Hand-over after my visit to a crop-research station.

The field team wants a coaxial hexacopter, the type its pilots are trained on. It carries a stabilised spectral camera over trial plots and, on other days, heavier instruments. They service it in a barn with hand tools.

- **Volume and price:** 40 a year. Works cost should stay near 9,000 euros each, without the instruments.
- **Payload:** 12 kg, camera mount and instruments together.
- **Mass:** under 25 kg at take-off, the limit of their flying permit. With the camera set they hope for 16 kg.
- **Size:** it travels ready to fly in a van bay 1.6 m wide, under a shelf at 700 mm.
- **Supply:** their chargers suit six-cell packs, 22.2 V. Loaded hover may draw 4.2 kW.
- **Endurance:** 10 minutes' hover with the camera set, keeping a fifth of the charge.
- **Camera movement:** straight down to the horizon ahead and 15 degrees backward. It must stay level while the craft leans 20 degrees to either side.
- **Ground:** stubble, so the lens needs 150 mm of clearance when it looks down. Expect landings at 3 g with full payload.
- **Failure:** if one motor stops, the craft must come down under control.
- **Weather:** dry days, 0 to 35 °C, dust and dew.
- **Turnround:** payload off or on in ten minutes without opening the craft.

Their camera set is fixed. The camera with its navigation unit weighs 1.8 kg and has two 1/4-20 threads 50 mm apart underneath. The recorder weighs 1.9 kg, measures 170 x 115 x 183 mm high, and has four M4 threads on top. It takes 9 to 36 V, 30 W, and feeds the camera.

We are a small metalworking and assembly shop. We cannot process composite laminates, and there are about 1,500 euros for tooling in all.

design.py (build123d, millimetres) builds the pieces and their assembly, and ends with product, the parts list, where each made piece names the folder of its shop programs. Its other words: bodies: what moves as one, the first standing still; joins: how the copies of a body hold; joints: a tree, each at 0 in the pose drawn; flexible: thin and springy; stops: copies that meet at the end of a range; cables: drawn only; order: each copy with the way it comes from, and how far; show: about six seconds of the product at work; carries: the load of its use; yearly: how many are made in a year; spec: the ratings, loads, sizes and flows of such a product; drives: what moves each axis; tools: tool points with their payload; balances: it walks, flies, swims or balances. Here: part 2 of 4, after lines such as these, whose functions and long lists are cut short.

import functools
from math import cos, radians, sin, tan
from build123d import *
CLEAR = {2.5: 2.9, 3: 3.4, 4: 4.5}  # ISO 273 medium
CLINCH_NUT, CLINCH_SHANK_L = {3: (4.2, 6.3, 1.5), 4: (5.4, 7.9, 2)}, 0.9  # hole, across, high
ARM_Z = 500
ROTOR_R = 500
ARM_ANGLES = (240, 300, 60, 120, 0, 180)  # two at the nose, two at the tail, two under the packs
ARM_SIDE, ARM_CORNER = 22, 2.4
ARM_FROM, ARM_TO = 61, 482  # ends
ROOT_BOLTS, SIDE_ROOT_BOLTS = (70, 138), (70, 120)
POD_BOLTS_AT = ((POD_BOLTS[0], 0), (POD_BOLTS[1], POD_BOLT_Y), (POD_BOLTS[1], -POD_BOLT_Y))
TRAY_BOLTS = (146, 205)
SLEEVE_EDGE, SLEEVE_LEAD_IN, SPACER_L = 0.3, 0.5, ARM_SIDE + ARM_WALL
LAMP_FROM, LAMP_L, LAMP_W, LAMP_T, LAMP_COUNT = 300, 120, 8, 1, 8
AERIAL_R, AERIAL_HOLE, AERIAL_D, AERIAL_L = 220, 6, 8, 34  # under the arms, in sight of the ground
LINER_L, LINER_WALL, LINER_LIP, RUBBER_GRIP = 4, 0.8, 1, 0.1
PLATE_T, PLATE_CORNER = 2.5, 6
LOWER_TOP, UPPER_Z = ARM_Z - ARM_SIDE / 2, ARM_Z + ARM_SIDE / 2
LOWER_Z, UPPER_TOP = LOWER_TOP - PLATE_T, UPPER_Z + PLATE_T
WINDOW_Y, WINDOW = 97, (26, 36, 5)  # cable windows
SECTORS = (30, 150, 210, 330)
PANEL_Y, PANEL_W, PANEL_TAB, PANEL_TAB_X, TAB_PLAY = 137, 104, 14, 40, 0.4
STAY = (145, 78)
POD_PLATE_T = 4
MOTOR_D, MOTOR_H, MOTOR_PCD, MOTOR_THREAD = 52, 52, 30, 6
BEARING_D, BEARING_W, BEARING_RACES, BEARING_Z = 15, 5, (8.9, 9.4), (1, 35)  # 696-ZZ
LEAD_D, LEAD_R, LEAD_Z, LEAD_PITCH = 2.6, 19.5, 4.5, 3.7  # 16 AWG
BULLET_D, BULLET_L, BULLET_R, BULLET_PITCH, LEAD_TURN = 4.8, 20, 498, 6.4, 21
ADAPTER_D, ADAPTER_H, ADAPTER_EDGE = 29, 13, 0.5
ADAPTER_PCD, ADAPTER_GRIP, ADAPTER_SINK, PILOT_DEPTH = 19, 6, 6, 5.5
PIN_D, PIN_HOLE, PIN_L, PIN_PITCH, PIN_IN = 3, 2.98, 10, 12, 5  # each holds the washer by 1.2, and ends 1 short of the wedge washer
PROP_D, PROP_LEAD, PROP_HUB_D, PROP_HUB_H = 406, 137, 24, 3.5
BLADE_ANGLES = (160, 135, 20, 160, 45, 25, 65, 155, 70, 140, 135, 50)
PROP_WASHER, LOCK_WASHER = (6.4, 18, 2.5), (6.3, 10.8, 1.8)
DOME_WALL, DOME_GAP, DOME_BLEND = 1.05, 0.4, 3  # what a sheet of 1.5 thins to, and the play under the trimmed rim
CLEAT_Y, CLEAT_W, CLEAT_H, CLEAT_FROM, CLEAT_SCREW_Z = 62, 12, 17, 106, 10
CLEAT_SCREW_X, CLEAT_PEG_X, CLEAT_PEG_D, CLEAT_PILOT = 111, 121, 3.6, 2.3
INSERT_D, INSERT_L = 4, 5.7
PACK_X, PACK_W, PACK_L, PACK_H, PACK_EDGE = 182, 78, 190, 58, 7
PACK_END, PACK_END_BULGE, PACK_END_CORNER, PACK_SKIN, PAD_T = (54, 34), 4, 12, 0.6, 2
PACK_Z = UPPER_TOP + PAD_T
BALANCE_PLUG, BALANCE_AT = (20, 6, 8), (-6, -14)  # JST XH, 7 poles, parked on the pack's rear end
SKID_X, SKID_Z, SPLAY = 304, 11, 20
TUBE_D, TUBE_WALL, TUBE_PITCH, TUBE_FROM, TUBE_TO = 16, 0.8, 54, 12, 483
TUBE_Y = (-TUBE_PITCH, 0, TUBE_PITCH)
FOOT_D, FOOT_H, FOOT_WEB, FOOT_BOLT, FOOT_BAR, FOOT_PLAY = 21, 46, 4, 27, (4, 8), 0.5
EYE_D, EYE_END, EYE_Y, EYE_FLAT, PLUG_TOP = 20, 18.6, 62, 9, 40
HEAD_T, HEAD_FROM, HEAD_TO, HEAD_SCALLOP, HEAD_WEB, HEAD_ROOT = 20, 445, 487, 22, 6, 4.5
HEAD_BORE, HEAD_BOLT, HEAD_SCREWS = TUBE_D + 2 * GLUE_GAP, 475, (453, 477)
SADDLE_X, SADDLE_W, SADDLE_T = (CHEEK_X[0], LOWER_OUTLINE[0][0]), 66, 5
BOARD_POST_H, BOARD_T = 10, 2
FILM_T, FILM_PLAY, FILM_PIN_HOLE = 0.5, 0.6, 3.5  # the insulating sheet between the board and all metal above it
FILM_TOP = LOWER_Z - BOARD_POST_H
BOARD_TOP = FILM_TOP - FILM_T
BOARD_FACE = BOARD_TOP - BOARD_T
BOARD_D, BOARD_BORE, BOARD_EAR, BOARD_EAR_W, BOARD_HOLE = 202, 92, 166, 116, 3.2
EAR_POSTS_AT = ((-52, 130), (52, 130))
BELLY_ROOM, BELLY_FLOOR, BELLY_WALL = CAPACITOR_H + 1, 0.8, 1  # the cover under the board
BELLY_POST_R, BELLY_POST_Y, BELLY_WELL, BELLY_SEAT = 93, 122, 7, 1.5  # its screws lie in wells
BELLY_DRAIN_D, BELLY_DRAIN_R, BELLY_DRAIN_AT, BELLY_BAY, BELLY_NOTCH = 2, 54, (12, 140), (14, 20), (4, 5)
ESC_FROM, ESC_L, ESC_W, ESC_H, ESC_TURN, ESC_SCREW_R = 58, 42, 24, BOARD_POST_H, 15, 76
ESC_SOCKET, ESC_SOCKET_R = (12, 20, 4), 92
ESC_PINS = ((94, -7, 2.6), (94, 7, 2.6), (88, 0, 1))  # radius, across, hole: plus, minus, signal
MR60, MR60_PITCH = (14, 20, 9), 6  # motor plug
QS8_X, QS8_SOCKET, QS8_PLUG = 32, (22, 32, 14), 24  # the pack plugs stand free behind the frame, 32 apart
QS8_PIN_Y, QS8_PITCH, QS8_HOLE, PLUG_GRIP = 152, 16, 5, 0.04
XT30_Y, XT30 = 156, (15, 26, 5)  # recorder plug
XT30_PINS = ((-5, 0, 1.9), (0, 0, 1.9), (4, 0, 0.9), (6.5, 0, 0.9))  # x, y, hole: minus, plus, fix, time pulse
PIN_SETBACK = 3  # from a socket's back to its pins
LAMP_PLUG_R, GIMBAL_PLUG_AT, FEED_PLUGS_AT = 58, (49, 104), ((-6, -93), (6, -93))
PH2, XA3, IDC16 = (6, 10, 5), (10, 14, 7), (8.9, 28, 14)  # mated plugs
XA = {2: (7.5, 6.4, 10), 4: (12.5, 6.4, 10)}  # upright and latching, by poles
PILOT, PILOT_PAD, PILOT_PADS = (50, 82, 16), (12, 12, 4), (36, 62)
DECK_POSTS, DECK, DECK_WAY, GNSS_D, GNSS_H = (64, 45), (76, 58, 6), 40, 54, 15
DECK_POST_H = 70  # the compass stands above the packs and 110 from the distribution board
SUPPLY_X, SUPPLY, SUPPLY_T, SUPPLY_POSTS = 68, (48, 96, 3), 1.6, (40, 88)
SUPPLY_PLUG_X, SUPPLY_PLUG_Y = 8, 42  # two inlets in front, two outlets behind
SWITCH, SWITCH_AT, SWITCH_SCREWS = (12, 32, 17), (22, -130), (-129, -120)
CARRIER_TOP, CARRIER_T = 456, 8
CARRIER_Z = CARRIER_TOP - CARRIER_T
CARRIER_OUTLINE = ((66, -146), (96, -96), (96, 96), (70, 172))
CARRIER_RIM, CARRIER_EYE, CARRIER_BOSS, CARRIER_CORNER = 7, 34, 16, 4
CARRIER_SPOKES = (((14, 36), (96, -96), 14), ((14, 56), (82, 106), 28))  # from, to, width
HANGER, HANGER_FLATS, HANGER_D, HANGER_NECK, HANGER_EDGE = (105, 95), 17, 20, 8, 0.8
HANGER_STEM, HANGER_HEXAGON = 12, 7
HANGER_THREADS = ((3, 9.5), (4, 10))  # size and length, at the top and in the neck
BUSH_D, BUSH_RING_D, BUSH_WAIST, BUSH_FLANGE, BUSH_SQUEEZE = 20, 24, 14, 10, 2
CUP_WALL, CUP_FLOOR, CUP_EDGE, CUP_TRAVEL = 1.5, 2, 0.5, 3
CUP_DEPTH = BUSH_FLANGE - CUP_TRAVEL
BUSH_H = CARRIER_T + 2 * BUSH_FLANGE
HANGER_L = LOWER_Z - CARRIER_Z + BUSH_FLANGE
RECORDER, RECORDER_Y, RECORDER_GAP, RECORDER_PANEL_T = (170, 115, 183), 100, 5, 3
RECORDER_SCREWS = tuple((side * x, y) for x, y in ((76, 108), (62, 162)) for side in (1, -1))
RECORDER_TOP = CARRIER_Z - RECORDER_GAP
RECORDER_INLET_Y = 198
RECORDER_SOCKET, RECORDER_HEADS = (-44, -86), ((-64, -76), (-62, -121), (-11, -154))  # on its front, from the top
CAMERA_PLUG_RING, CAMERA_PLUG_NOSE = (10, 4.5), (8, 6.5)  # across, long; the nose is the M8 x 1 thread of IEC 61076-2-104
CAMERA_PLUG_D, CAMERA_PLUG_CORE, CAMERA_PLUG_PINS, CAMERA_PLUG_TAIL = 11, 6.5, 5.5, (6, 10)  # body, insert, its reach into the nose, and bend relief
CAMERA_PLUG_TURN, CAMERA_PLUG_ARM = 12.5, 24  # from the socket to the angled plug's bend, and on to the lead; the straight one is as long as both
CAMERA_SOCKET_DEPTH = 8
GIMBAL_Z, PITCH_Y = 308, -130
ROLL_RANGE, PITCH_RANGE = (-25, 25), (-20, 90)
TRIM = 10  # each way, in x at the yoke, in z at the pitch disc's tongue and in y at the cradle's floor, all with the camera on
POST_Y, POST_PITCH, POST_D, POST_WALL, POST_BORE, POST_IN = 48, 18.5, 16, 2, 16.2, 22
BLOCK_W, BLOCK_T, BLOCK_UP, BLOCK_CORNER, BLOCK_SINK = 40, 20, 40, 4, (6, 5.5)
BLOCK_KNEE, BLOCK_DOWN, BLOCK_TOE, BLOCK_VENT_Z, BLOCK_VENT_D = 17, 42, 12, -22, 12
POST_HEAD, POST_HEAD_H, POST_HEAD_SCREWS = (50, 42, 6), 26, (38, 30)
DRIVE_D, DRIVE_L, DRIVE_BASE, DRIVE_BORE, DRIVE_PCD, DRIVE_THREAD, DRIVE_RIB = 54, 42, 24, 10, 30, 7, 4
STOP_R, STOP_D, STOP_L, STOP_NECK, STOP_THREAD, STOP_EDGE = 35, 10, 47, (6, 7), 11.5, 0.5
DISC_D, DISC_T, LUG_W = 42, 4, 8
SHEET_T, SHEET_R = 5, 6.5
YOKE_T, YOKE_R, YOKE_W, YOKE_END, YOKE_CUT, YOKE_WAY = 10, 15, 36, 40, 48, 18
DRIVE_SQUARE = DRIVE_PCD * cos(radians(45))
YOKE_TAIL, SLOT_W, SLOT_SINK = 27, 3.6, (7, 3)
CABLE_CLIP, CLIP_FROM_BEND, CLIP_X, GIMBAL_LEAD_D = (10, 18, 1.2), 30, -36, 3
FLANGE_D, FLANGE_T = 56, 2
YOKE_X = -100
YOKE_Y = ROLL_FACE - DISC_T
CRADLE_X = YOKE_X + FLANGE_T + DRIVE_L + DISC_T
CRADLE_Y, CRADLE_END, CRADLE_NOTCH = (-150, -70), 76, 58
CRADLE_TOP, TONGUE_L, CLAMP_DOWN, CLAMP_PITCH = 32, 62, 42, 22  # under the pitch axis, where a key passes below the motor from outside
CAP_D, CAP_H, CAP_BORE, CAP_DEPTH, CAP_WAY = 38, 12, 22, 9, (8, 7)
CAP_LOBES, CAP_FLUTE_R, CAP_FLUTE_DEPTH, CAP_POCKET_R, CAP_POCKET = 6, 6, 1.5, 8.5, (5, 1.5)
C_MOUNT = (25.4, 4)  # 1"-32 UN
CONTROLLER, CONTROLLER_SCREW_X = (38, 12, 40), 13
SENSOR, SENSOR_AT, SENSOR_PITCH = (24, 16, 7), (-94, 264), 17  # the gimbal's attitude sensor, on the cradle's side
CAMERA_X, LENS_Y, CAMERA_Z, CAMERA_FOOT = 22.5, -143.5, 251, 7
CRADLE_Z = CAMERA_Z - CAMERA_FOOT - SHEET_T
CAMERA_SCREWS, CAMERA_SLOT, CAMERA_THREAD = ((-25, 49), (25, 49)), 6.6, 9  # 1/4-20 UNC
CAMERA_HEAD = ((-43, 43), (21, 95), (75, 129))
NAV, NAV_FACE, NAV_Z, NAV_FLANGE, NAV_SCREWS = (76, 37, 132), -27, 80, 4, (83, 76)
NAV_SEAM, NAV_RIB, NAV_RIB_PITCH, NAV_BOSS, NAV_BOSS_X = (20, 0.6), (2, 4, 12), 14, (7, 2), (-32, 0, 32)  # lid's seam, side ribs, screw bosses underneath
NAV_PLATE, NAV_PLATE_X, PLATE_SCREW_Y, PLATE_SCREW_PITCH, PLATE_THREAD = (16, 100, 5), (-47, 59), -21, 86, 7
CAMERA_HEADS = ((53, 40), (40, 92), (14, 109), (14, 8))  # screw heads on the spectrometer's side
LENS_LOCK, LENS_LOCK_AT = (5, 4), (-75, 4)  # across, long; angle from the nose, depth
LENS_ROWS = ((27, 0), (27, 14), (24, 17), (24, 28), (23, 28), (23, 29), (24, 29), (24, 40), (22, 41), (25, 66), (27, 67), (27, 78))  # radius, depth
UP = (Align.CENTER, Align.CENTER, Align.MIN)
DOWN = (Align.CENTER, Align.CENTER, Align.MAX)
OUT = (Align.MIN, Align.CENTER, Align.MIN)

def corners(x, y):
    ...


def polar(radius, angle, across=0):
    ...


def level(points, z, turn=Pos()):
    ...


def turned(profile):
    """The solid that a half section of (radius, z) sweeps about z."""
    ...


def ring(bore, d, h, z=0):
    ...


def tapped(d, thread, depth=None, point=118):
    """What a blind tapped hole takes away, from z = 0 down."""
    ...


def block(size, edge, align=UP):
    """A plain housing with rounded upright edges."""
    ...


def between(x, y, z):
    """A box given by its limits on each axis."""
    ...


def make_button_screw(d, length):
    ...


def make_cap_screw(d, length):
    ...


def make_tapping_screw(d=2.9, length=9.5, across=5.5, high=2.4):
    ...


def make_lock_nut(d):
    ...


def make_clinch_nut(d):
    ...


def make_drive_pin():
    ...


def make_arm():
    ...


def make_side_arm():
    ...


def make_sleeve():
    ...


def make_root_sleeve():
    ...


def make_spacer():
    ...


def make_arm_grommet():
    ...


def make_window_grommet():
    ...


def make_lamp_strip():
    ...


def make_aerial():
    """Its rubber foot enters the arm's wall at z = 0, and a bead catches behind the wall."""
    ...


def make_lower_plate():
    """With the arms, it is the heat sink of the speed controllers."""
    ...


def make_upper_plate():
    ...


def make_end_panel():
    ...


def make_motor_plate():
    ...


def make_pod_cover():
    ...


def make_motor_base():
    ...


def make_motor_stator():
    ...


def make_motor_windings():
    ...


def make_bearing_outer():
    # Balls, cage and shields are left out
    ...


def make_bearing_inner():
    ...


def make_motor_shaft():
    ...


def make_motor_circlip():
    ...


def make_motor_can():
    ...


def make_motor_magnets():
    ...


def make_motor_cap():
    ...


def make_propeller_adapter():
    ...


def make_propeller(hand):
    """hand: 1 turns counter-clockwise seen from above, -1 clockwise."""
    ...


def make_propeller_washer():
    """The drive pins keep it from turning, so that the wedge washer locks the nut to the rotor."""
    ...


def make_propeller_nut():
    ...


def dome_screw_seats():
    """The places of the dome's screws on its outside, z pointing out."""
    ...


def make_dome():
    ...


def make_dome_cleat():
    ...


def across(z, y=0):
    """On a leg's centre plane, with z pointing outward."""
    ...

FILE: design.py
# ---- Electrics

def board_outline():
    with BuildSketch() as plan:
        Circle(BOARD_D / 2)
        RectangleRounded(BOARD_EAR_W, BOARD_EAR, 3, align=(Align.CENTER, Align.MIN))
        fillet([v for v in plan.vertices() if abs(Vector(v).length - BOARD_D / 2) < 0.01 and v.Y > 1], 2)
        Circle(BOARD_BORE / 2, mode=Mode.SUBTRACT)
    return plan.sketch


def make_distribution_board():
    with BuildPart() as board:
        with BuildSketch():
            add(board_outline())
            with Locations(*BOARD_POSTS_AT, *ESC_SCREWS_AT):
                Circle(BOARD_HOLE / 2, mode=Mode.SUBTRACT)
            for r, side, d in ESC_PINS:
                with Locations(*[polar(r, a, side) for a in ESC_ANGLES]):
                    Circle(d / 2, mode=Mode.SUBTRACT)
            with Locations((-QS8_X, QS8_PIN_Y), (QS8_X, QS8_PIN_Y)), GridLocations(QS8_PITCH, 0, 2, 1):
                Circle(QS8_HOLE / 2, mode=Mode.SUBTRACT)
            for x, y, d in XT30_PINS:
                with Locations((x, XT30_Y + y)):
                    Circle(d / 2, mode=Mode.SUBTRACT)
        extrude(amount=BOARD_T)
    return board.part


def make_insulating_sheet():
    """It lies on the board, and parts its copper from the speed controllers' cases and the posts."""
    with BuildPart() as sheet:
        with BuildSketch():
            add(board_outline())
            with Locations(*BOARD_POSTS_AT, *ESC_SCREWS_AT):
                Circle(CLEAR[3] / 2, mode=Mode.SUBTRACT)
            with PolarLocations(ESC_SOCKET_R, len(ESC_ANGLES), ESC_TURN):
                Rectangle(ESC_SOCKET[0] + FILM_PLAY, ESC_SOCKET[1] + FILM_PLAY, mode=Mode.SUBTRACT)
            with Locations((-QS8_X, BOARD_EAR), (QS8_X, BOARD_EAR)):
                Rectangle(QS8_SOCKET[1] + FILM_PLAY, 2 * QS8_SOCKET[0] + FILM_PLAY, mode=Mode.SUBTRACT)
            with Locations((0, WINDOW_Y)):
                Rectangle(IDC16[0] + FILM_PLAY, IDC16[1] + FILM_PLAY, mode=Mode.SUBTRACT)
            with Locations(*FEED_PLUGS_AT):
                Rectangle(XA[2][1] + FILM_PLAY, XA[2][0] + FILM_PLAY, mode=Mode.SUBTRACT)
            for at, angle, long in (*((polar(LAMP_PLUG_R, a), a + 90, PH2[0]) for a in ARM_ANGLES[:4]), (GIMBAL_PLUG_AT, 90, XA3[0]), ((0, XT30_Y), 0, XT30[0] + 2)):
                with Locations(at):
                    SlotOverall(long, FILM_PIN_HOLE, rotation=angle, mode=Mode.SUBTRACT)  # the pins of the sockets underneath
        extrude(amount=FILM_T)
    return sheet.part


def make_belly_cover():
    """Its rim is z = 0 and lies against the board. It shuts in pack terminals, fuses and capacitors; the payload's two plugs stay outside."""
    deep = BELLY_ROOM + BELLY_FLOOR
    with BuildSketch() as plan:
        add(board_outline())
        with Locations((BOARD_EAR_W / 2, GIMBAL_PLUG_AT[1])):
            RectangleRounded(2 * BELLY_BAY[0], BELLY_BAY[1], 3, mode=Mode.SUBTRACT)
    with BuildSketch() as room:
        add(plan.sketch)
        offset(amount=-BELLY_WALL, kind=Kind.INTERSECTION)
    with BuildPart() as cover:
        extrude(plan.sketch, amount=-deep)
        extrude(room.sketch, amount=-BELLY_ROOM, mode=Mode.SUBTRACT)
        with Locations(*BELLY_POSTS_AT):
            Cylinder(BELLY_WELL / 2 + BELLY_WALL, deep, align=DOWN)
        with Locations(*level(BELLY_POSTS_AT, -deep, FLIP)):
            CounterBoreHole(CLEAR[3] / 2, BELLY_WELL / 2, deep - BELLY_SEAT)
        with Locations(*[polar(BELLY_DRAIN_R, a) for a in SECTORS], BELLY_DRAIN_AT):
            Hole(BELLY_DRAIN_D / 2)
        with Locations((0, BOARD_EAR)):
            Box(XT30[0] + 1, 4 * BELLY_WALL, XT30[2] + 0.5, align=DOWN, mode=Mode.SUBTRACT)  # recorder socket
        with Locations(*[Rot(0, 0, a) * Pos(BOARD_BORE / 2, 0) for a in ARM_ANGLES[:4]]):
            Box(4 * BELLY_WALL, *BELLY_NOTCH, align=DOWN, mode=Mode.SUBTRACT)  # lamp leads
    return cover.part


def controller_key(grip=0):
    """The body of a speed controller's socket; one bevel keys it."""
    with BuildPart() as key:
        with Locations((ESC_SOCKET_R, 0)):
            Box(ESC_SOCKET[0], ESC_SOCKET[1] + grip, ESC_SOCKET[2], align=UP)
        chamfer(key.edges().filter_by(Axis.Z).sort_by(Axis((0, 0, 0), (1, 1, 0)))[0], 2)
    return key.part


def make_controller_socket():
    """Its legs enter the distribution board at z = 0."""
    with BuildPart() as socket:
        add(controller_key(PLUG_GRIP))
        for r, side, d in ESC_PINS:
            with Locations((r, side)):
                Cylinder(d / 2 - 0.1, BOARD_T + 1, align=DOWN)
    return socket.part


def make_speed_controller():
    """It plugs down on its socket and stands on the insulating sheet; its screw draws its flat heat spreader against the lower plate, on thermal paste."""
    with BuildPart() as controller:
        with Locations((ESC_FROM, 0)):
            Box(ESC_L, ESC_W, ESC_H, align=OUT)
        add(controller_key(), mode=Mode.SUBTRACT)
        with Locations((ESC_SCREW_R, 0)):
            Hole(CLEAR[3] / 2)
        with Locations(MR60_SEAT):
            add(keyed_nose(MR60), mode=Mode.SUBTRACT)
    return controller.part


def keyed_nose(size, grip=0):
    """The part of a plug that enters its socket along +x; two bevels key it."""
    with BuildPart() as part:
        with Locations((0, 0, 1.5)):
            Box(8, size[1] - 3 + grip, size[2] - 3, align=OUT)
        chamfer(part.edges().filter_by(Axis.X).group_by(Axis.Y)[-1], 1.5)
    return part.part


def make_plug(size):
    with BuildPart() as plug:
        Box(*size, align=(Align.MAX, Align.CENTER, Align.MIN))
        fillet(plug.edges().filter_by(Axis.X), 1.5)
        add(keyed_nose(size, PLUG_GRIP))
    return plug.part


def make_pack_socket():
    with BuildPart() as socket:
        Box(*QS8_SOCKET, align=OUT)
        add(keyed_nose(QS8_SOCKET), mode=Mode.SUBTRACT)
    return socket.part


def make_connector(size):
    """A small board socket with its plug in place, and the key that runs down its side."""
    with BuildPart() as connector:
        Box(*size, align=UP)
        with Locations((0, size[1] / 2, size[2] / 2)):
            Box(2, 1.2, size[2], align=UP, mode=Mode.SUBTRACT)
    return connector.part


def make_supply_board():
    with BuildPart() as board:
        with BuildSketch():
            RectangleRounded(*SUPPLY)
            with GridLocations(*SUPPLY_POSTS, 2, 2):
                Circle(BOARD_HOLE / 2, mode=Mode.SUBTRACT)
        extrude(amount=SUPPLY_T)
    return board.part


def make_flight_controller():
    with BuildPart() as pilot:
        add(block(PILOT, 6))
        chamfer(pilot.edges().group_by(Axis.Z)[-1], 1.5)
        with Locations((0, 0, PILOT[2])), GridLocations(30, 14, 2, 4):
            Box(11, 5, 3, align=DOWN, mode=Mode.SUBTRACT)  # spare ports
    return pilot.part


def make_receiver_deck():
    with BuildPart() as deck:
        with BuildSketch():
            RectangleRounded(*DECK)
            Circle(DECK_WAY / 2, mode=Mode.SUBTRACT)
            with Locations(*DECK_POSTS_AT):
                Circle(CLEAR[3] / 2, mode=Mode.SUBTRACT)
        extrude(amount=PLATE_T)
    return deck.part


def make_satellite_receiver():
    with BuildPart() as puck:
        Cylinder(GNSS_D / 2, GNSS_H, align=UP)
        fillet(puck.edges().group_by(Axis.Z)[-1], 5)
    return puck.part


def make_radio(size):
    with BuildPart() as radio:
        add(block(size, 3))
        chamfer(radio.edges().group_by(Axis.Z)[-1], 1)
    return radio.part


def make_safety_switch():
    with BuildPart() as switch:
        Box(*SWITCH, align=DOWN)
        fillet(switch.edges().filter_by(Axis.Y), 2)
        with Locations(Location((0, -SWITCH[1] / 2, -SWITCH[2] / 2 + 2), (90, 0, 0))):
            Cylinder(3.5, 2.5, align=UP)
        with Locations(*[(0, y - SWITCH_AT[1]) for y in SWITCH_SCREWS]):
            Hole(2.5 / 2, 7)
    return switch.part


# ---- Payload carrier and recorder

def carrier_outline():
    return [*CARRIER_OUTLINE, *((-x, y) for x, y in reversed(CARRIER_OUTLINE))]


def carrier_windows():
    """What lies between the rim, the seat of the post head and the four spokes."""
    with BuildSketch() as windows:
        Polygon(*carrier_outline(), align=None)
        offset(amount=-CARRIER_RIM, kind=Kind.INTERSECTION)
        with Locations((0, POST_Y)):
            Rectangle(POST_HEAD[0] + CARRIER_RIM, POST_HEAD[1] + CARRIER_RIM, mode=Mode.SUBTRACT)
        for (x0, y0), (x1, y1), wide in CARRIER_SPOKES:
            for side in (1, -1):
                SlotCenterPoint((side * (x0 + x1) / 2, (y0 + y1) / 2), (side * x1, y1), wide, mode=Mode.SUBTRACT)
        with Locations(*corners(*HANGER)):
            Circle(CARRIER_EYE / 2, mode=Mode.SUBTRACT)
        with Locations(*RECORDER_SCREWS):
            Circle(CARRIER_BOSS / 2, mode=Mode.SUBTRACT)
        offset(amount=-CARRIER_CORNER)
        offset(amount=CARRIER_CORNER)
    return windows.sketch


def make_payload_carrier():
    with BuildPart() as plate:
        with BuildSketch() as plan:
            Polygon(*carrier_outline(), align=None)
            with Locations(*corners(*HANGER)):
                Circle(CARRIER_EYE / 2)
            fillet([v for v in plan.vertices() if abs(v.X) < HANGER[0]], PLATE_CORNER)
            add(carrier_windows(), mode=Mode.SUBTRACT)
            with Locations(*corners(*HANGER)):
                Circle(BUSH_WAIST / 2, mode=Mode.SUBTRACT)
            with Locations(*RECORDER_SCREWS, *POST_HEAD_SCREWS_AT):
                Circle(CLEAR[4] / 2, mode=Mode.SUBTRACT)
        extrude(amount=CARRIER_T)
    return plate.part


def make_hanger():
    """It stays on the craft; its neck leads the carrier's bush on."""
    r, neck, flats, stem, top = HANGER_D / 2, HANGER_NECK / 2, HANGER_FLATS / 2, HANGER_STEM / 2, BUSH_H + HANGER_HEXAGON
    with BuildPart() as hanger:
        add(turned([(0, 0), (neck - HANGER_EDGE, 0), (neck, HANGER_EDGE), (neck, BUSH_H), (flats, BUSH_H), (r, BUSH_H + r - flats), (r, top - r + flats), (flats, top),
                    (stem, top), (stem, HANGER_L - SLEEVE_EDGE), (stem - SLEEVE_EDGE, HANGER_L), (0, HANGER_L)]))
        with BuildSketch():
            RegularPolygon(flats, 6, major_radius=False)
        extrude(amount=HANGER_L, mode=Mode.INTERSECT)
        for place, size in zip((Pos(0, 0, HANGER_L), Rot(180, 0, 0)), HANGER_THREADS):
            with Locations(place):
                add(tapped(*size), mode=Mode.SUBTRACT)
    return hanger.part


def make_isolator_bush():
    """Bush and ring are drawn free; the hanger's neck sets their squeeze."""
    bore, r, waist, top = HANGER_NECK / 2 - RUBBER_GRIP, BUSH_D / 2, BUSH_WAIST / 2, BUSH_H + BUSH_SQUEEZE
    return turned([(bore, BUSH_FLANGE), (waist, BUSH_FLANGE), (waist, BUSH_H - BUSH_FLANGE), (r, BUSH_H - BUSH_FLANGE), (r, top - 2), (r - 2, top), (bore, top)])


def make_isolator_ring():
    return ring(HANGER_NECK - 2 * RUBBER_GRIP, BUSH_RING_D, BUSH_FLANGE + BUSH_SQUEEZE, -BUSH_SQUEEZE)


def make_isolator_cup():
    """Its floor is z = 0. It carries the ring and leaves it room to bulge; its rim stops the carrier's eye."""
    r, bore = CARRIER_EYE / 2, CLEAR[4] / 2
    return turned([(bore, 0), (bore, -CUP_FLOOR), (r - CUP_EDGE, -CUP_FLOOR), (r, CUP_EDGE - CUP_FLOOR), (r, CUP_DEPTH), (r - CUP_WALL, CUP_DEPTH), (r - CUP_WALL, 0)])


def make_plug_ring():
    """Its nose screws into the socket at z = 0."""
    (d, long), (nose_d, nose_l), bore = CAMERA_PLUG_RING, CAMERA_PLUG_NOSE, CAMERA_PLUG_CORE / 2
    return turned([(bore, -nose_l), (nose_d / 2, -nose_l), (nose_d / 2, 0), (d / 2, 0), (d / 2, long), (bore, long)])


def plug_body(bend):
    """A moulded M8 plug, whose lead leaves by that angle toward +y."""
    r, core, (tail_d, tail_l) = CAMERA_PLUG_D / 2, CAMERA_PLUG_CORE / 2, CAMERA_PLUG_TAIL
    with BuildPart() as body:
        add(turned([(0, -CAMERA_PLUG_PINS), (core, -CAMERA_PLUG_PINS), (core, CAMERA_PLUG_RING[1]), (r, CAMERA_PLUG_RING[1]),
                    (r, CAMERA_PLUG_TURN + r - 1), (r - 1, CAMERA_PLUG_TURN + r), (0, CAMERA_PLUG_TURN + r)]))
        with Locations(Location((0, 0, CAMERA_PLUG_TURN), (-bend, 0, 0))):
            add(turned([(0, 0), (r - 1.2, 0), (r - 1.2, CAMERA_PLUG_ARM - tail_l), (tail_d / 2, CAMERA_PLUG_ARM), (0, CAMERA_PLUG_ARM)]))
    return body.part


def make_camera_plug():
    return plug_body(90)


def make_recorder_plug():
    return plug_body(0)


def make_recorder_case():
    """Its top face is z = 0, its front y = 0."""
    wide, deep, high = RECORDER
    with BuildPart() as case:
        add(between((RECORDER_PANEL_T - wide / 2, wide / 2), (0, deep), (-high, 0)))
        fillet(case.edges().filter_by(Axis.X), 2)
        with Locations(*[(x, y - RECORDER_Y) for x, y in RECORDER_SCREWS]):
            Hole(4 / 2, 8)
        with Locations((0, RECORDER_INLET_Y - RECORDER_Y)):
            Cylinder(6, 3, align=UP)  # supply socket
        with Locations(RECORDER_OUTLET):
            Hole(CAMERA_PLUG_NOSE[0] / 2, CAMERA_SOCKET_DEPTH)
        with BuildSketch(Plane.XZ):
            with Locations(*[(x, 6 - high) for x in range(-68, 69, 17)], *[(x, -z) for x in (-78, 78) for z in range(24, high - 20, 44)], *RECORDER_HEADS):
                Circle(2)
        extrude(amount=0.8)  # screw heads
    return case.part


def make_recorder_panel():
    """x runs forward to the recorder's front, y up to its top, z out of the panel."""
    _, deep, high = RECORDER
    with BuildPart() as panel:
        with Locations((-deep / 2, -high / 2)):
            add(block((deep, high, RECORDER_PANEL_T), 2))
        with Locations((0, 0, RECORDER_PANEL_T)):
            with Locations((-66, -122), (-66, -146)):
                Box(22, 15, 4, mode=Mode.SUBTRACT)  # network sockets
            with Locations((-36, -88)):
                Box(14, 100, 3, mode=Mode.SUBTRACT)  # drive bay
            with Locations((-96, -146)):
                Cylinder(9, 4, align=UP)
                Cylinder(5, 4, align=UP, mode=Mode.SUBTRACT)  # round socket
            with Locations((-76, -62)):
                add(block((14, 34, 4), 3))  # monitor socket, for use on the ground
            with Locations(*[(-x, -y) for x in (7, deep - 7) for y in range(7, high, 42)], (-deep / 2, -7), (-deep / 2, 8 - high)):
                Cylinder(2.5, 1.2, align=UP)  # screw heads
    return panel.part


# ---- Camera mount

def post_bores(z):
    return [(x, 0, z) for x in (POST_PITCH / 2, -POST_PITCH / 2)]


def post_bolts(z):
    return [Location(p, (90, 0, 0)) for p in post_bores(z)]


def make_post_head():
    """It hangs from the carrier by its face z = 0."""
    with BuildPart() as head:
        add(block(POST_HEAD, PLATE_CORNER, DOWN))
        add(block((BLOCK_W, BLOCK_T, POST_HEAD_H), BLOCK_CORNER, DOWN))
        with Locations(*[Location(p, (180, 0, 0)) for p in post_bores(-POST_HEAD_H)]):
            CounterSinkHole(POST_BORE / 2, POST_BORE / 2 + 0.4, POST_IN, 90)
        with Locations(*post_bolts(POST_IN / 2 - POST_HEAD_H)):
            Hole(CLEAR[3] / 2)
        with GridLocations(*POST_HEAD_SCREWS, 2, 2):
            Hole(4 / 2)
    return head.part


def make_gimbal_post():
    with BuildPart() as post:
        add(ring(POST_D - 2 * POST_WALL, POST_D, POST_L))
        with Locations(*[Location((0, 0, z), (90, 0, 0)) for z in (POST_IN / 2, POST_L - POST_IN / 2)]):
            Hole(CLEAR[3] / 2)
    return post.part


def make_roll_block():
    """The roll axis is its y axis."""
    half = ((BLOCK_TOE / 2, -BLOCK_DOWN), (BLOCK_W / 2, -BLOCK_KNEE), (BLOCK_W / 2, BLOCK_UP))
    with BuildPart() as part:
        with BuildSketch(Plane.XZ) as face:
            Polygon(*half, *((-x, z) for x, z in reversed(half)), align=None)
            fillet(face.vertices().sort_by(Axis.Y)[:4], 2 * BLOCK_CORNER)
            with Locations((0, BLOCK_VENT_Z)):
                Circle(BLOCK_VENT_D / 2, mode=Mode.SUBTRACT)
        extrude(amount=BLOCK_T / 2, both=True)
        with Locations(*post_bores(BLOCK_UP)):
            CounterSinkHole(POST_BORE / 2, POST_BORE / 2 + 0.4, POST_IN, 90)
        with Locations(*post_bolts(BLOCK_UP - POST_IN / 2)):
            Hole(CLEAR[3] / 2)
        with Locations(Location((0, 0, -STOP_R), (90, 0, 0))):
            Hole(CLEAR[4] / 2)
        with Locations(Location((0, BLOCK_T / 2, 0), (-90, 0, 0))):
            Hole(YOKE_WAY / 2)
            with PolarLocations(DRIVE_PCD / 2, 4, 45):
                CounterBoreHole(CLEAR[3] / 2, BLOCK_SINK[0] / 2, BLOCK_SINK[1])
            with PolarLocations(CONTROLLER_SCREW_X, 2):
                add(tapped(3, DRIVE_THREAD), mode=Mode.SUBTRACT)
    return part.part


def drive_ribs(start, end):
    r = DRIVE_D / 2
    return [p for z in range(start + 1, end - 3, DRIVE_RIB) for p in ((r, z), (r - 1, z + 1), (r - 1, z + 2), (r, z + 3))]


def make_gimbal_stator():
    """Direct-drive motor along z, with a hollow shaft and an encoder in its base."""
    r = DRIVE_D / 2
    with BuildPart() as stator:
        add(turned([(DRIVE_BORE / 2 + 2.1, 0), (r, 0), *drive_ribs(1, DRIVE_BASE), (r, DRIVE_BASE), (r - 4.5, DRIVE_BASE), (r - 4.5, DRIVE_L - 9), (DRIVE_BORE / 2 + 2.1, DRIVE_L - 9)]))
        with PolarLocations(DRIVE_PCD / 2, 4, 45):
            Hole(3 / 2, DRIVE_THREAD)
    return stator.part


def make_gimbal_rotor():
    r = DRIVE_D / 2
    with BuildPart() as rotor:
        add(turned([(DRIVE_BORE / 2, 1), (DRIVE_BORE / 2 + 2, 1), (DRIVE_BORE / 2 + 2, DRIVE_L - 8.5), (r - 4, DRIVE_L - 8.5), (r - 4, DRIVE_BASE + 0.5),
                    (r, DRIVE_BASE + 0.5), *drive_ribs(DRIVE_BASE + 1, DRIVE_L - 1), (r, DRIVE_L - 1.5), (r - 1.5, DRIVE_L), (DRIVE_BORE / 2, DRIVE_L)]))
        with Locations((0, 0, DRIVE_L)), PolarLocations(DRIVE_PCD / 2, 4, 45):
            Hole(3 / 2, DRIVE_THREAD)
    return rotor.part


def drive_face(d, way):
    """A round seat for a gimbal motor."""
    with BuildSketch() as seat:
        Circle(d / 2)
        Circle(way / 2, mode=Mode.SUBTRACT)
        with PolarLocations(DRIVE_PCD / 2, 4, 45):
            Circle(CLEAR[3] / 2, mode=Mode.SUBTRACT)
    return seat.sketch


def trim_slots(wide):
    """Along x; each takes two of a gimbal motor's screws."""
    with BuildSketch() as slots:
        with GridLocations(0, DRIVE_SQUARE, 1, 2):
            SlotCenterToCenter(DRIVE_SQUARE + 2 * TRIM, wide)
    return slots.sketch


def stop_disc(pin_angle, travel):
    """It lies on a rotor's face; at each end of the travel one of its lugs meets the stop pad."""
    root = DRIVE_PCD / 2 + 1
    with BuildPart() as disc:
        with BuildSketch():
            add(drive_face(DISC_D, YOKE_WAY))
            for angle, side in zip(travel, (-1, 1)):
                with Locations(Rot(0, 0, pin_angle + angle) * Pos(root, side * (STOP_D + LUG_W) / 2)):
                    RectangleRounded(STOP_R + STOP_D / 2 - root, LUG_W, 1.5, align=(Align.MIN, Align.CENTER))
        extrude(amount=DISC_T)
    return disc.part


def make_roll_stop_disc():
    return stop_disc(-90, ROLL_RANGE)


def make_pitch_stop_disc():
    """Its tongue hangs down along x; the cradle is clamped to it through the slots."""
    with BuildPart() as disc:
        add(stop_disc(90, PITCH_RANGE))
        with BuildSketch() as tongue:
            Rectangle(TONGUE_L, DISC_D, align=(Align.MIN, Align.CENTER))
            fillet(tongue.vertices().group_by(Axis.X)[-1], PLATE_CORNER)
            Circle(DISC_D / 2, mode=Mode.SUBTRACT)
            with Locations((CLAMP_DOWN, 0)), GridLocations(0, CLAMP_PITCH, 1, 2):
                SlotCenterToCenter(2 * TRIM, CLEAR[4], mode=Mode.SUBTRACT)
        extrude(amount=DISC_T)
    return disc.part


def make_stop_pin():
    r, neck, shoulder = STOP_D / 2, STOP_NECK[0] / 2, STOP_L - STOP_NECK[1]
    with BuildPart() as pin:
        add(turned([(0, 0), (r - STOP_EDGE, 0), (r, STOP_EDGE), (r, shoulder), (neck, shoulder), (neck, STOP_L - STOP_EDGE), (neck - STOP_EDGE, STOP_L), (0, STOP_L)]))
        with Locations(FLIP):
            add(tapped(4, STOP_THREAD), mode=Mode.SUBTRACT)
    return pin.part


def make_stop_pad():
    return ring(STOP_NECK[0] - 2 * RUBBER_GRIP, STOP_D, STOP_NECK[1], STOP_L - STOP_NECK[1])


def yoke_ends():
    """Its flat ends: at the roll motor, where the strip leaves toward -x, and at the pitch motor, where it leaves toward +x."""
    with BuildSketch() as roll:
        with Locations((YOKE_TAIL, 0)):
            Rectangle(2 * YOKE_TAIL, YOKE_W, align=(Align.MAX, Align.CENTER))
        fillet(roll.vertices().group_by(Axis.X)[-1], PLATE_CORNER)
    with BuildSketch() as pitch:
        Rectangle(YOKE_TAIL, YOKE_W, align=(Align.MIN, Align.CENTER))
        Circle(YOKE_END / 2)
        Circle(YOKE_WAY / 2, mode=Mode.SUBTRACT)
    return roll.sketch, pitch.sketch


def make_yoke():
    """In the craft's x and y, about the height of both axes."""
    front, inner = YOKE_Y - YOKE_T, tan(radians(22.5)) * YOKE_T
    inside = [(-YOKE_TAIL, front), (YOKE_X + YOKE_CUT, front), (YOKE_X, front - YOKE_CUT), (YOKE_X, PITCH_Y + YOKE_TAIL)]
    outside = [(YOKE_X - YOKE_T, PITCH_Y + YOKE_TAIL), (YOKE_X - YOKE_T, front - YOKE_CUT + inner), (YOKE_X + YOKE_CUT - inner, YOKE_Y), (-YOKE_TAIL, YOKE_Y)]
    roll_seat, pitch_seat = Plane((0, front, 0), (1, 0, 0), (0, 1, 0)), Plane((YOKE_X - YOKE_T, PITCH_Y, 0), (0, 1, 0), (1, 0, 0))
    with BuildPart() as yoke:
        with BuildSketch() as plan:
            Polygon(*inside, *outside, align=None)
            for points, radius in ((inside, YOKE_R), (outside, YOKE_R + YOKE_T)):
                fillet([plan.vertices().sort_by_distance((*p, 0))[0] for p in points[1:3]], radius)
        extrude(amount=YOKE_W / 2, both=True)
        for seat, end in zip((roll_seat, pitch_seat), yoke_ends()):
            extrude(seat * end, amount=YOKE_T)
        for wide, deep in (SLOT_SINK, (SLOT_W, YOKE_T)):
            extrude(roll_seat * trim_slots(wide), amount=deep, mode=Mode.SUBTRACT)
        with BuildSketch(pitch_seat):
            with PolarLocations(DRIVE_PCD / 2, 4, 45):
                Circle(CLEAR[3] / 2)
            with Locations((STOP_R, 0)):
                Circle(CLEAR[4] / 2)
        extrude(amount=YOKE_T, mode=Mode.SUBTRACT)
    return yoke.part


def make_cable_clip():
    """It holds two leads that run along x."""
    long, _, wall = CABLE_CLIP
    with BuildPart() as clip:
        add(block(CABLE_CLIP, 1))
        Box(long / 2, 2 * (GIMBAL_LEAD_D + wall) + 0.2, GIMBAL_LEAD_D + 2 * wall, align=UP)
        with Locations((0, 0, wall)):
            Box(long, 2 * GIMBAL_LEAD_D + 0.2, GIMBAL_LEAD_D, align=UP, mode=Mode.SUBTRACT)
    return clip.part


def make_motor_flange():
    with BuildPart() as flange:
        extrude(drive_face(FLANGE_D, YOKE_WAY), amount=FLANGE_T)
    return flange.part


def cap_outline():
    with BuildSketch() as plan:
        Circle(CAP_D / 2)
        with PolarLocations(CAP_D / 2 + CAP_FLUTE_R - CAP_FLUTE_DEPTH, CAP_LOBES):
            Circle(CAP_FLUTE_R, mode=Mode.SUBTRACT)
        fillet(plan.vertices(), 2)
    return plan.sketch


def make_motor_cover():
    """Its open side is z = 0; the leads leave by a notch there, so that their plugs pass no hole."""
    with BuildPart() as cap:
        extrude(cap_outline(), amount=CAP_H)
        Hole(CAP_BORE / 2, CAP_DEPTH)
        Box(CAP_WAY[0], CAP_D, CAP_WAY[1], align=(Align.CENTER, Align.MIN, Align.MIN), mode=Mode.SUBTRACT)
        with PolarLocations(DRIVE_PCD / 2, 4, 45):
            Hole(CLEAR[3] / 2)
        with Locations((0, 0, CAP_H)):
            Hole(3 / 2)
            with PolarLocations(CAP_POCKET_R, CAP_LOBES, 180 / CAP_LOBES):
                Hole(CAP_POCKET[0] / 2, CAP_POCKET[1])
    return cap.part


def cradle_side():
    """The cradle's upright, about the pitch axis: x is the craft's y, y its z."""
    low = CRADLE_Z + SHEET_T + SHEET_R - GIMBAL_Z
    with BuildSketch() as side:
        with Locations((CRADLE_Y[0] - PITCH_Y, low)):
            Rectangle(CRADLE_Y[1] - CRADLE_Y[0], -CRADLE_TOP - low, align=Align.MIN)
        fillet(side.vertices().group_by(Axis.Y)[-1], PLATE_CORNER)
    return side.sketch


def cradle_floor():
    """In the craft's x and y."""
    start = CRADLE_X + SHEET_T + SHEET_R
    with BuildSketch() as floor:
        with Locations((start, CRADLE_Y[0])):
            Rectangle(CRADLE_END - start, CRADLE_Y[1] - CRADLE_Y[0], align=Align.MIN)
        fillet(floor.vertices().group_by(Axis.X)[-1], 14)
        with Locations((CAMERA_X, LENS_Y)):
            SlotCenterToCenter(2 * TRIM, CRADLE_NOTCH, rotation=90, mode=Mode.SUBTRACT)
            with Locations(*CAMERA_SCREWS):
                SlotCenterToCenter(2 * TRIM, CAMERA_SLOT, rotation=90, mode=Mode.SUBTRACT)
    return floor.sketch


def make_cradle():
    outer = SHEET_T + SHEET_R
    with BuildPart() as cradle:
        with BuildSketch(Plane((CRADLE_X, PITCH_Y, GIMBAL_Z), (0, 1, 0), (1, 0, 0))):
            add(cradle_side())
        with BuildSketch(Plane.XY.offset(CRADLE_Z)):
            add(cradle_floor())
        extrude(amount=SHEET_T)
        with BuildSketch(Plane((CRADLE_X + outer, CRADLE_Y[1], CRADLE_Z + outer), (1, 0, 0), (0, -1, 0))):
            Circle(outer)
            Circle(SHEET_R, mode=Mode.SUBTRACT)
            Rectangle(outer, outer, align=Align.MAX, mode=Mode.INTERSECT)
        extrude(amount=CRADLE_Y[1] - CRADLE_Y[0])
        with Locations(*SENSOR_HOLES):
            Hole(3 / 2, SHEET_T)
        with Locations(*CLAMP_SEATS):
            Hole(CLINCH_NUT[4][0] / 2, SHEET_T)
    return cradle.part

def make_gimbal_controller():
    with BuildPart() as controller:
        add(block((CONTROLLER[0], CONTROLLER[2], CONTROLLER[1]), 3))
        with Locations((0, 0, CONTROLLER[1])), PolarLocations(CONTROLLER_SCREW_X, 2):
            CounterBoreHole(CLEAR[3] / 2, BLOCK_SINK[0] / 2, 1.5)
    return controller.part


def make_attitude_sensor():
    with BuildPart() as sensor:
        add(block(SENSOR, 2))
        with GridLocations(SENSOR_PITCH, 0, 2, 1):
            Hole(CLEAR[3] / 2)
    return sensor.part


def make_sensor_head():
    (left, _), (_, back), (low, high) = CAMERA_HEAD
    with BuildPart() as head:
        add(between(*CAMERA_HEAD))
        fillet(head.edges().filter_by(Axis.Y), 6)
        with Locations((left, back - 14, (low + high) / 2)), Locations(*[(0, 0, z) for z in range(-16, 17, 8)]):
            Box(4, 20, 3, mode=Mode.SUBTRACT)  # cooling slots
        with Locations(SENSOR_MOUNT):
            Cylinder(C_MOUNT[0] / 2, C_MOUNT[1], align=DOWN)
    return head.part


def make_spectrometer():
    head = make_sensor_head()
    with BuildPart() as body:
        add(between((-44, 44), (-15, 63), (0, 115)))
        add(between((-66, 44), (-17, 5), (0, 50)))
        add(between((37, 73), (-17, 5), (10, 84)))
        with BuildSketch(Plane.YZ.offset(NAV_PLATE_X[0])):
            with Locations((NAV_FACE + NAV_PLATE[0] / 2, NAV_Z)):
                RectangleRounded(*NAV_PLATE)  # plate for the navigation unit
        extrude(amount=NAV_PLATE_X[1] - NAV_PLATE_X[0])
        with Locations(*PLATE_SCREW_SEATS):
            Hole(3 / 2, PLATE_THREAD)
        with Locations(*[Location((-44, y, z), (0, -90, 0)) for y, z in CAMERA_HEADS]):
            Cylinder(2, 1, align=UP)
        add(between((-36, 36), (37, 61), (-CAMERA_FOOT, 0)))
        Cylinder(LENS_ROWS[0][0], 8, align=UP)
        Cylinder(C_MOUNT[0] / 2, C_MOUNT[1], align=UP, mode=Mode.SUBTRACT)
        add(head, mode=Mode.SUBTRACT)
        with Locations(*[(-44, y, 95) for y in range(-7, 20, 8)]):
            Box(2, 4, 22, mode=Mode.SUBTRACT)  # flutes
        with Locations(*[(x, y, -CAMERA_FOOT) for x, y in CAMERA_SCREWS]):
            Hole(6.35 / 2, CAMERA_THREAD)
        with Locations(*NAV_SCREW_SEATS):
            Hole(3 / 2, NAV_FLANGE + 8)
        with Locations(CAMERA_OUTLET):
            Hole(CAMERA_PLUG_NOSE[0] / 2, CAMERA_SOCKET_DEPTH)
    return body.part


def make_lens():
    (r, depth) = LENS_ROWS[-1]
    return turned([(0, C_MOUNT[1]), (C_MOUNT[0] / 2, C_MOUNT[1]), (C_MOUNT[0] / 2, 0), *((radius, -down) for radius, down in LENS_ROWS), (r - 2, -depth), (r - 6, 8 - depth), (0, 6 - depth)])


def make_lens_lock_screw():
    """Its knurled head stands on the lens's upper ring."""
    with BuildPart() as head:
        Cylinder(LENS_LOCK[0] / 2, LENS_LOCK[1], align=UP)
        chamfer(head.edges().group_by(Axis.Z)[-1], 0.5)
    return head.part


def make_navigation_unit():
    """Its mounting face is z = 0; y is up."""
    wide, deep, high = NAV
    with BuildPart() as unit:
        add(block((wide, high, deep), 4))
        chamfer(unit.edges().group_by(Axis.Z)[-1], 2)
        with BuildSketch(Plane.XY.offset(NAV_SEAM[0])):
            Rectangle(wide, high)
            RectangleRounded(wide - 2 * NAV_SEAM[1], high - 2 * NAV_SEAM[1], 4, mode=Mode.SUBTRACT)
        extrude(amount=NAV_SEAM[1], mode=Mode.SUBTRACT)
        with Locations((0, 0, NAV_FLANGE)), GridLocations(wide, NAV_RIB_PITCH, 2, 5):
            Box(2 * NAV_RIB[0], *NAV_RIB[1:], align=UP)
        with Locations(*[(x, NAV_BOSS[0] / 2 - NAV_BOSS[1] - high / 2, NAV_SEAM[0] + 2) for x in NAV_BOSS_X]):
            Cylinder(NAV_BOSS[0] / 2, deep - NAV_SEAM[0] - 5, align=UP)
        add(block((NAV_SCREWS[0] + 8, NAV_SCREWS[1] + 24, NAV_FLANGE), 4))
        with Locations((0, 0, deep)):
            with GridLocations(6, 0, 11, 1):
                Box(2, high - 10, 2, mode=Mode.SUBTRACT)  # ribs
            with Locations((0, 22)):
                Box(wide - 10, 26, 1.2, align=DOWN)  # land for the type plate
        with Locations(*[Location((x, y, deep - 9), (0, 90, 0)) for x in (-wide / 2, wide / 2) for y in range(-56, 57, 28)]):
            Hole(2, 1.5)  # cover screws
        with GridLocations(*NAV_SCREWS, 2, 2):
            Hole(CLEAR[3] / 2)
    return unit.part


# ---- Places

FLIP = Rot(180, 0, 0)
ARMS = [Location((0, 0, ARM_Z), (0, 0, a)) for a in ARM_ANGLES]
PODS = [arm * Pos(ROTOR_R, 0) for arm in ARMS]
MOTOR_PLATES = [pod * turn * Pos(0, 0, ARM_SIDE / 2) for turn in (Pos(), FLIP) for pod in PODS]  # six up, then six down
MOTORS = [plate * Pos(0, 0, POD_PLATE_T) for plate in MOTOR_PLATES]
UPWARD, LANES = [1] * 6 + [-1] * 6, (-1, 0, 1)
HANDS = [up * (1 if a % 120 else -1) for up, a in zip(UPWARD, ARM_ANGLES * 2)]
LEFT = [hand != up for hand, up in zip(HANDS, UPWARD)]  # left-hand threads, where the rotor turns clockwise as seen from its nut
ROTORS = [motor * Rot(0, 0, up * (blade - a)) for motor, up, blade, a in zip(MOTORS, UPWARD, BLADE_ANGLES, ARM_ANGLES * 2)]
PROP_SEATS = [rotor * Pos(0, 0, MOTOR_H + ADAPTER_H) for rotor in ROTORS]
NUT_SEATS = [seat * Pos(0, 0, PROP_HUB_H + PROP_WASHER[2] + LOCK_WASHER[2]) for seat in PROP_SEATS]
PROPELLERS = [seat * Pos(0, 0, PROP_HUB_H / 2) * (Pos() if up > 0 else FLIP) for seat, up in zip(PROP_SEATS, UPWARD)]
SIDES = [Rot(0, 0, a) for a in (0, 180)]
LEGS = [side * Location((SKID_X, 0, SKID_Z), (0, -SPLAY, 0)) for side in SIDES]
ESC_ANGLES = [a + up * ESC_TURN for up, a in zip(UPWARD, ARM_ANGLES * 2)]
ESC_SEATS = [Location((0, 0, FILM_TOP), (0, 0, a)) for a in ESC_ANGLES]
BELLY_POSTS_AT = [*(polar(BELLY_POST_R, a) for a in SECTORS), (0, BELLY_POST_Y)]
BOARD_POSTS_AT = [*EAR_POSTS_AT, *BELLY_POSTS_AT]
ESC_SCREWS_AT = [polar(ESC_SCREW_R, a) for a in ESC_ANGLES]
MR60_SEAT = Pos(ESC_FROM, 0, (ESC_H - MR60[2]) / 2)
PACK_SOCKETS = [Location((x, BOARD_EAR, BOARD_TOP), (0, 0, -90)) for x in (-QS8_X, QS8_X)]
GIMBAL_PLUG_SEAT = Location((GIMBAL_PLUG_AT[0] - PIN_SETBACK + XA3[1] / 2, GIMBAL_PLUG_AT[1], BOARD_FACE), (180, 0, -90))  # its lead leaves along x
ROOT_BOLTS_AT = [polar(r, a) for a in ARM_ANGLES for r in (ROOT_BOLTS if a % 180 else SIDE_ROOT_BOLTS)]
INNER_BOLTS_AT, OUTER_BOLTS_AT = ROOT_BOLTS_AT[::2], ROOT_BOLTS_AT[1::2]
SPACERS_AT = corners(*STAY) + corners(*HANGER)
DECK_POSTS_AT = corners(DECK_POSTS[0] / 2, DECK_POSTS[1] / 2)
SUPPLY_POSTS_AT = [(SUPPLY_X + x, y) for x, y in corners(SUPPLY_POSTS[0] / 2, SUPPLY_POSTS[1] / 2)]
SUPPLY_TOP, DECK_Z = UPPER_TOP + BOARD_POST_H + SUPPLY_T, UPPER_TOP + DECK_POST_H
POST_HEAD_SCREWS_AT = [(x, POST_Y + y) for x, y in corners(POST_HEAD_SCREWS[0] / 2, POST_HEAD_SCREWS[1] / 2)]
POST_Z = GIMBAL_Z + BLOCK_UP - POST_IN
POST_L = CARRIER_Z - POST_HEAD_H + POST_IN - POST_Z
ROLL_DRIVE = Location((0, POST_Y - BLOCK_T / 2, GIMBAL_Z), (90, 0, 0))
PITCH_DRIVE = Location((YOKE_X + FLANGE_T, PITCH_Y, GIMBAL_Z), (0, 90, 0))
STOP_SEATS = [ROLL_DRIVE * Pos(0, -STOP_R), PITCH_DRIVE * Pos(0, STOP_R, -FLANGE_T)]
CLIP_SEATS = [Location((YOKE_X + YOKE_CUT, YOKE_Y - YOKE_T, GIMBAL_Z), (0, 0, 45)) * Location((-CLIP_FROM_BEND, YOKE_T, 0), (-90, 0, 0)),
              Location((CLIP_X, YOKE_Y - YOKE_T / 2, GIMBAL_Z + YOKE_W / 2), (0, 0, 90))]
COVER_SEAT = PITCH_DRIVE * Pos(0, 0, -YOKE_T - FLANGE_T) * Rot(0, 180, 0)
SENSOR_SEAT = Plane((CRADLE_X + SHEET_T, *SENSOR_AT), (0, 1, 0), (1, 0, 0)).location
SENSOR_HOLES = [SENSOR_SEAT * Pos(side * SENSOR_PITCH / 2, 0) for side in (1, -1)]
CLAMP_SEATS = [PITCH_DRIVE * Pos(CLAMP_DOWN, side * CLAMP_PITCH / 2, DRIVE_L + DISC_T + SHEET_T) for side in (1, -1)]  # on the cradle's inner face
LENS_MOUNT = Pos(CAMERA_X, LENS_Y, CAMERA_Z)
SENSOR_MOUNT, CAMERA_OUTLET, NAV_SEAT = Pos(0, 42, CAMERA_HEAD[2][0]), Location((-44, 40, 66), (0, -90, -90)), Location((1, NAV_FACE, NAV_Z), (90, 0, 0))  # from the lens mount
NAV_SCREW_SEATS = [NAV_SEAT * Pos(x, y, NAV_FLANGE) for x, y in corners(NAV_SCREWS[0] / 2, NAV_SCREWS[1] / 2)]
PLATE_SCREW_SEATS = [Location((x, PLATE_SCREW_Y, NAV_Z + side * PLATE_SCREW_PITCH / 2), (0, turn, 0)) for x, turn in zip(NAV_PLATE_X, (-90, 90)) for side in (1, -1)]
LENS_LOCK_SEAT = Rot(0, 0, LENS_LOCK_AT[0]) * Location((0, -LENS_ROWS[0][0], -LENS_LOCK_AT[1]), (90, 0, 0))
RECORDER_SEAT, RECORDER_OUTLET = Pos(0, RECORDER_Y, RECORDER_TOP), Location((RECORDER_SOCKET[0], 0, RECORDER_SOCKET[1]), (90, 0, 0))
CAMERA_SOCKETS = [RECORDER_SEAT * RECORDER_OUTLET, LENS_MOUNT * CAMERA_OUTLET]
INLETS_AT, OUTLETS_AT = ([(SUPPLY_X + x, y) for x in (-SUPPLY_PLUG_X, SUPPLY_PLUG_X)] for y in (-SUPPLY_PLUG_Y, SUPPLY_PLUG_Y))
BALANCE_SEATS = [Pos(side * PACK_X + BALANCE_AT[0], PACK_L / 2 - PACK_SKIN + BALANCE_PLUG[1] / 2, PACK_Z + PACK_H / 2 + BALANCE_AT[1]) for side in (1, -1)]
LAMP_ARMS, AERIAL_ARMS = ARMS[:4], ARMS[:4:2]
HANGER_Z = LOWER_Z - HANGER_L
STACK = ARM_SIDE + 2 * PLATE_T

# Screws by the faces that their heads bear on, z pointing out
MOTOR_SCREWS = [plate * Pos(*polar(MOTOR_PCD / 2, a)) * FLIP for plate in MOTOR_PLATES for a in range(45, 360, 90)]
POD_BOLT_SEATS = [arm * seat for arm in ARMS for seat in level(POD_BOLTS_AT, ARM_SIDE / 2 + POD_PLATE_T)]
ROOT_BOLT_SEATS = [Pos(x, y, UPPER_TOP) for x, y in OUTER_BOLTS_AT[:4] + INNER_BOLTS_AT]
SADDLE_BOLT_SEATS = [side * Pos(SIDE_ROOT_BOLTS[1], 0, UPPER_TOP) for side in SIDES]
SADDLE_STAY_SEATS = [side * Pos(TRAY_BOLTS[0], 0, UPPER_TOP) for side in SIDES]
STAY_BOLT_SEATS = [side * Pos(STAY[0], y, UPPER_TOP) for side in SIDES for y in (STAY[1], -STAY[1])]
TRAY_BOLT_SEATS = [side * Pos(TRAY_BOLTS[1], 0, UPPER_TOP) for side in SIDES]
HEAD_BOLT_SEATS = [leg * across(HEAD_BOLT, y) * Pos(0, 0, HEAD_T / 2) for leg in LEGS for y in TUBE_Y]
FOOT_BOLT_SEATS = [leg * across(FOOT_BOLT, y) * Pos(0, 0, TUBE_D / 2) for leg in LEGS for y in TUBE_Y]
SKID_BOLT_SEATS = [leg * across(0) * Pos(0, 0, EYE_FLAT) for leg in LEGS]
POST_BOLT_SEATS = [Pos(0, POST_Y - BLOCK_T / 2) * seat for z in (POST_IN / 2, POST_L - POST_IN / 2) for seat in post_bolts(POST_Z + z)]
DRIVE_HOLES = [Pos(*polar(DRIVE_PCD / 2, a)) for a in range(45, 360, 90)]


def behind(seats, grip):
    """Where the nuts of these bolts stand."""
    return [seat * Pos(0, 0, -grip) * FLIP for seat in seats]


def bullet_at(k, lane, along=0):
    """On the connector of a motor's lead, in its arm's frame."""
    return BULLET_R + along, lane * BULLET_PITCH, UPWARD[k] * BULLET_PITCH / 2


def each(places, shape):
    return [place * shape for place in places]


if __name__ == "__main__":
    sleeve, cover, lamp, nut = make_sleeve(), make_pod_cover(), make_lamp_strip(), make_lock_nut(3)
    assembly = Compound(children=[
        Pos(0, 0, LOWER_Z) * make_lower_plate(),  # Lower plate-1
        Pos(0, 0, UPPER_Z) * make_upper_plate(),  # Upper plate-1
        *each([side * Location((0, PLATE_T / 2 - PANEL_Y, ARM_Z), (90, 0, 0)) for side in SIDES], make_end_panel()),  # End panel
        *each(LAMP_ARMS, make_arm()),  # Arm
        *each(ARMS[4:], make_side_arm()),  # Side arm
        *each(level(ROOT_BOLTS_AT, UPPER_Z), make_root_sleeve()),  # Root sleeve
        *each([arm * seat for arm in ARMS for seat in level(POD_BOLTS_AT, ARM_SIDE / 2)], sleeve),  # Sleeve
        *each([arm * Pos(r, 0, ARM_SIDE / 2) for arm in ARMS[4:] for r in TRAY_BOLTS], sleeve),  # Sleeve
        *each(level(SPACERS_AT, UPPER_Z), make_spacer()),  # Spacer
        *each([arm * Location((r, 0, 0), (0, turn, 0)) for arm in ARMS for r, turn in ((ARM_FROM, -90), (ARM_TO, 90))], make_arm_grommet()),  # Arm grommet
        *each([Pos(0, y, z) for z in (LOWER_TOP, UPPER_TOP) for y in (WINDOW_Y, -WINDOW_Y)], make_window_grommet()),  # Window grommet
        *each(ROOT_BOLT_SEATS, make_button_screw(4, 35)),  # Root bolt
        *each(SADDLE_BOLT_SEATS, make_button_screw(4, 40)),  # Saddle bolt
        *each(behind(ROOT_BOLT_SEATS[:4], STACK) + behind(SADDLE_BOLT_SEATS, STACK + SADDLE_T), make_lock_nut(4)),  # Root nut
        *each(level(INNER_BOLTS_AT, LOWER_Z, FLIP), make_clinch_nut(4)),  # Root clinch nut
        *each([arm * Pos(AERIAL_R, 0, -ARM_SIDE / 2) * FLIP for arm in AERIAL_ARMS], make_aerial()),  # Aerial
        *each([arm * Pos(LAMP_FROM + LAMP_L / 2, 0, -ARM_SIDE / 2) for arm in LAMP_ARMS[:2]], lamp),  # Red lamp strip
        *each([arm * Pos(LAMP_FROM + LAMP_L / 2, 0, -ARM_SIDE / 2) for arm in LAMP_ARMS[2:]], lamp),  # Blue lamp strip

        *each(MOTOR_PLATES, make_motor_plate()),  # Motor plate
        *each(PODS[:2], cover),  # Nose pod cover
        *each(PODS[2:], cover),  # Pod cover
        *each(POD_BOLT_SEATS, make_button_screw(3, 35)),  # Pod bolt
        *each(behind(POD_BOLT_SEATS, ARM_SIDE + 2 * POD_PLATE_T), nut),  # Pod nut
        *each([ARMS[k % 6] * Location(bullet_at(k, lane), (0, 90, 0)) for k in range(12) for lane in LANES], ring(LEAD_D, BULLET_D, BULLET_L)),  # Bullet connector
        *each(MOTOR_SCREWS, make_button_screw(4, 10)),  # Motor screw
        *each(MOTORS, make_motor_base()),  # Motor base
        *each(MOTORS, make_motor_stator()),  # Motor stator
        *each(MOTORS, make_motor_windings()),  # Motor windings
        *each([motor * Pos(0, 0, z) for motor in MOTORS for z in BEARING_Z], make_bearing_outer()),  # Bearing outer ring
        *each([motor * Pos(0, 0, z) for motor in MOTORS for z in BEARING_Z], make_bearing_inner()),  # Bearing inner ring
        *each(ROTORS, make_motor_shaft()),  # Motor shaft
        *each(ROTORS, make_motor_circlip()),  # Motor circlip
        *each(ROTORS, make_motor_can()),  # Motor can
        *each(ROTORS, make_motor_magnets()),  # Motor magnets
        *each(ROTORS, make_motor_cap()),  # Motor cap
        *each([rotor * Pos(0, 0, MOTOR_H) for rotor, left in zip(ROTORS, LEFT) if not left], make_propeller_adapter()),  # Propeller adapter RH
        *each([rotor * Pos(0, 0, MOTOR_H) for rotor, left in zip(ROTORS, LEFT) if left], make_propeller_adapter()),  # Propeller adapter LH
        *each([rotor * Pos(0, s * ADAPTER_PCD / 2, MOTOR_H + ADAPTER_GRIP) for rotor in ROTORS for s in (1, -1)], make_cap_screw(3, 12)),  # Adapter screw
        *each([seat * Pos(s * PIN_PITCH / 2, 0, -PIN_IN) for seat in PROP_SEATS for s in (1, -1)], make_drive_pin()),  # Drive pin
        *each([place for place, hand in zip(PROPELLERS, HANDS) if hand > 0], make_propeller(1)),  # Propeller CCW
        *each([place for place, hand in zip(PROPELLERS, HANDS) if hand < 0], make_propeller(-1)),  # Propeller CW
        *each([seat * Pos(0, 0, PROP_HUB_H) for seat in PROP_SEATS], make_propeller_washer()),  # Propeller washer
        *each([seat for seat, left in zip(NUT_SEATS, LEFT) if not left], ring(*LOCK_WASHER, -LOCK_WASHER[2])),  # Wedge washer RH
        *each([seat for seat, left in zip(NUT_SEATS, LEFT) if left], ring(*LOCK_WASHER, -LOCK_WASHER[2])),  # Wedge washer LH
        *each([seat for seat, left in zip(NUT_SEATS, LEFT) if not left], make_propeller_nut()),  # Propeller nut RH
        *each([seat for seat, left in zip(NUT_SEATS, LEFT) if left], make_propeller_nut()),  # Propeller nut LH

        Pos(0, 0, UPPER_TOP) * make_dome(),  # Dome-1
        *each([side * Pos(0, y, UPPER_TOP) for side in SIDES for y in (CLEAT_Y, -CLEAT_Y)], make_dome_cleat()),  # Dome cleat
        *each(level(corners(CLEAT_SCREW_X, CLEAT_Y), UPPER_Z, FLIP), make_tapping_screw()),  # Cleat screw
        *each([Pos(0, 0, UPPER_TOP) * seat * Pos(0, 0, -DOME_WALL) for seat in dome_screw_seats()], ring(3, INSERT_D, INSERT_L, -INSERT_L)),  # Cleat insert
        *each([Pos(0, 0, UPPER_TOP) * seat for seat in dome_screw_seats()], make_button_screw(3, 6)),  # Dome screw
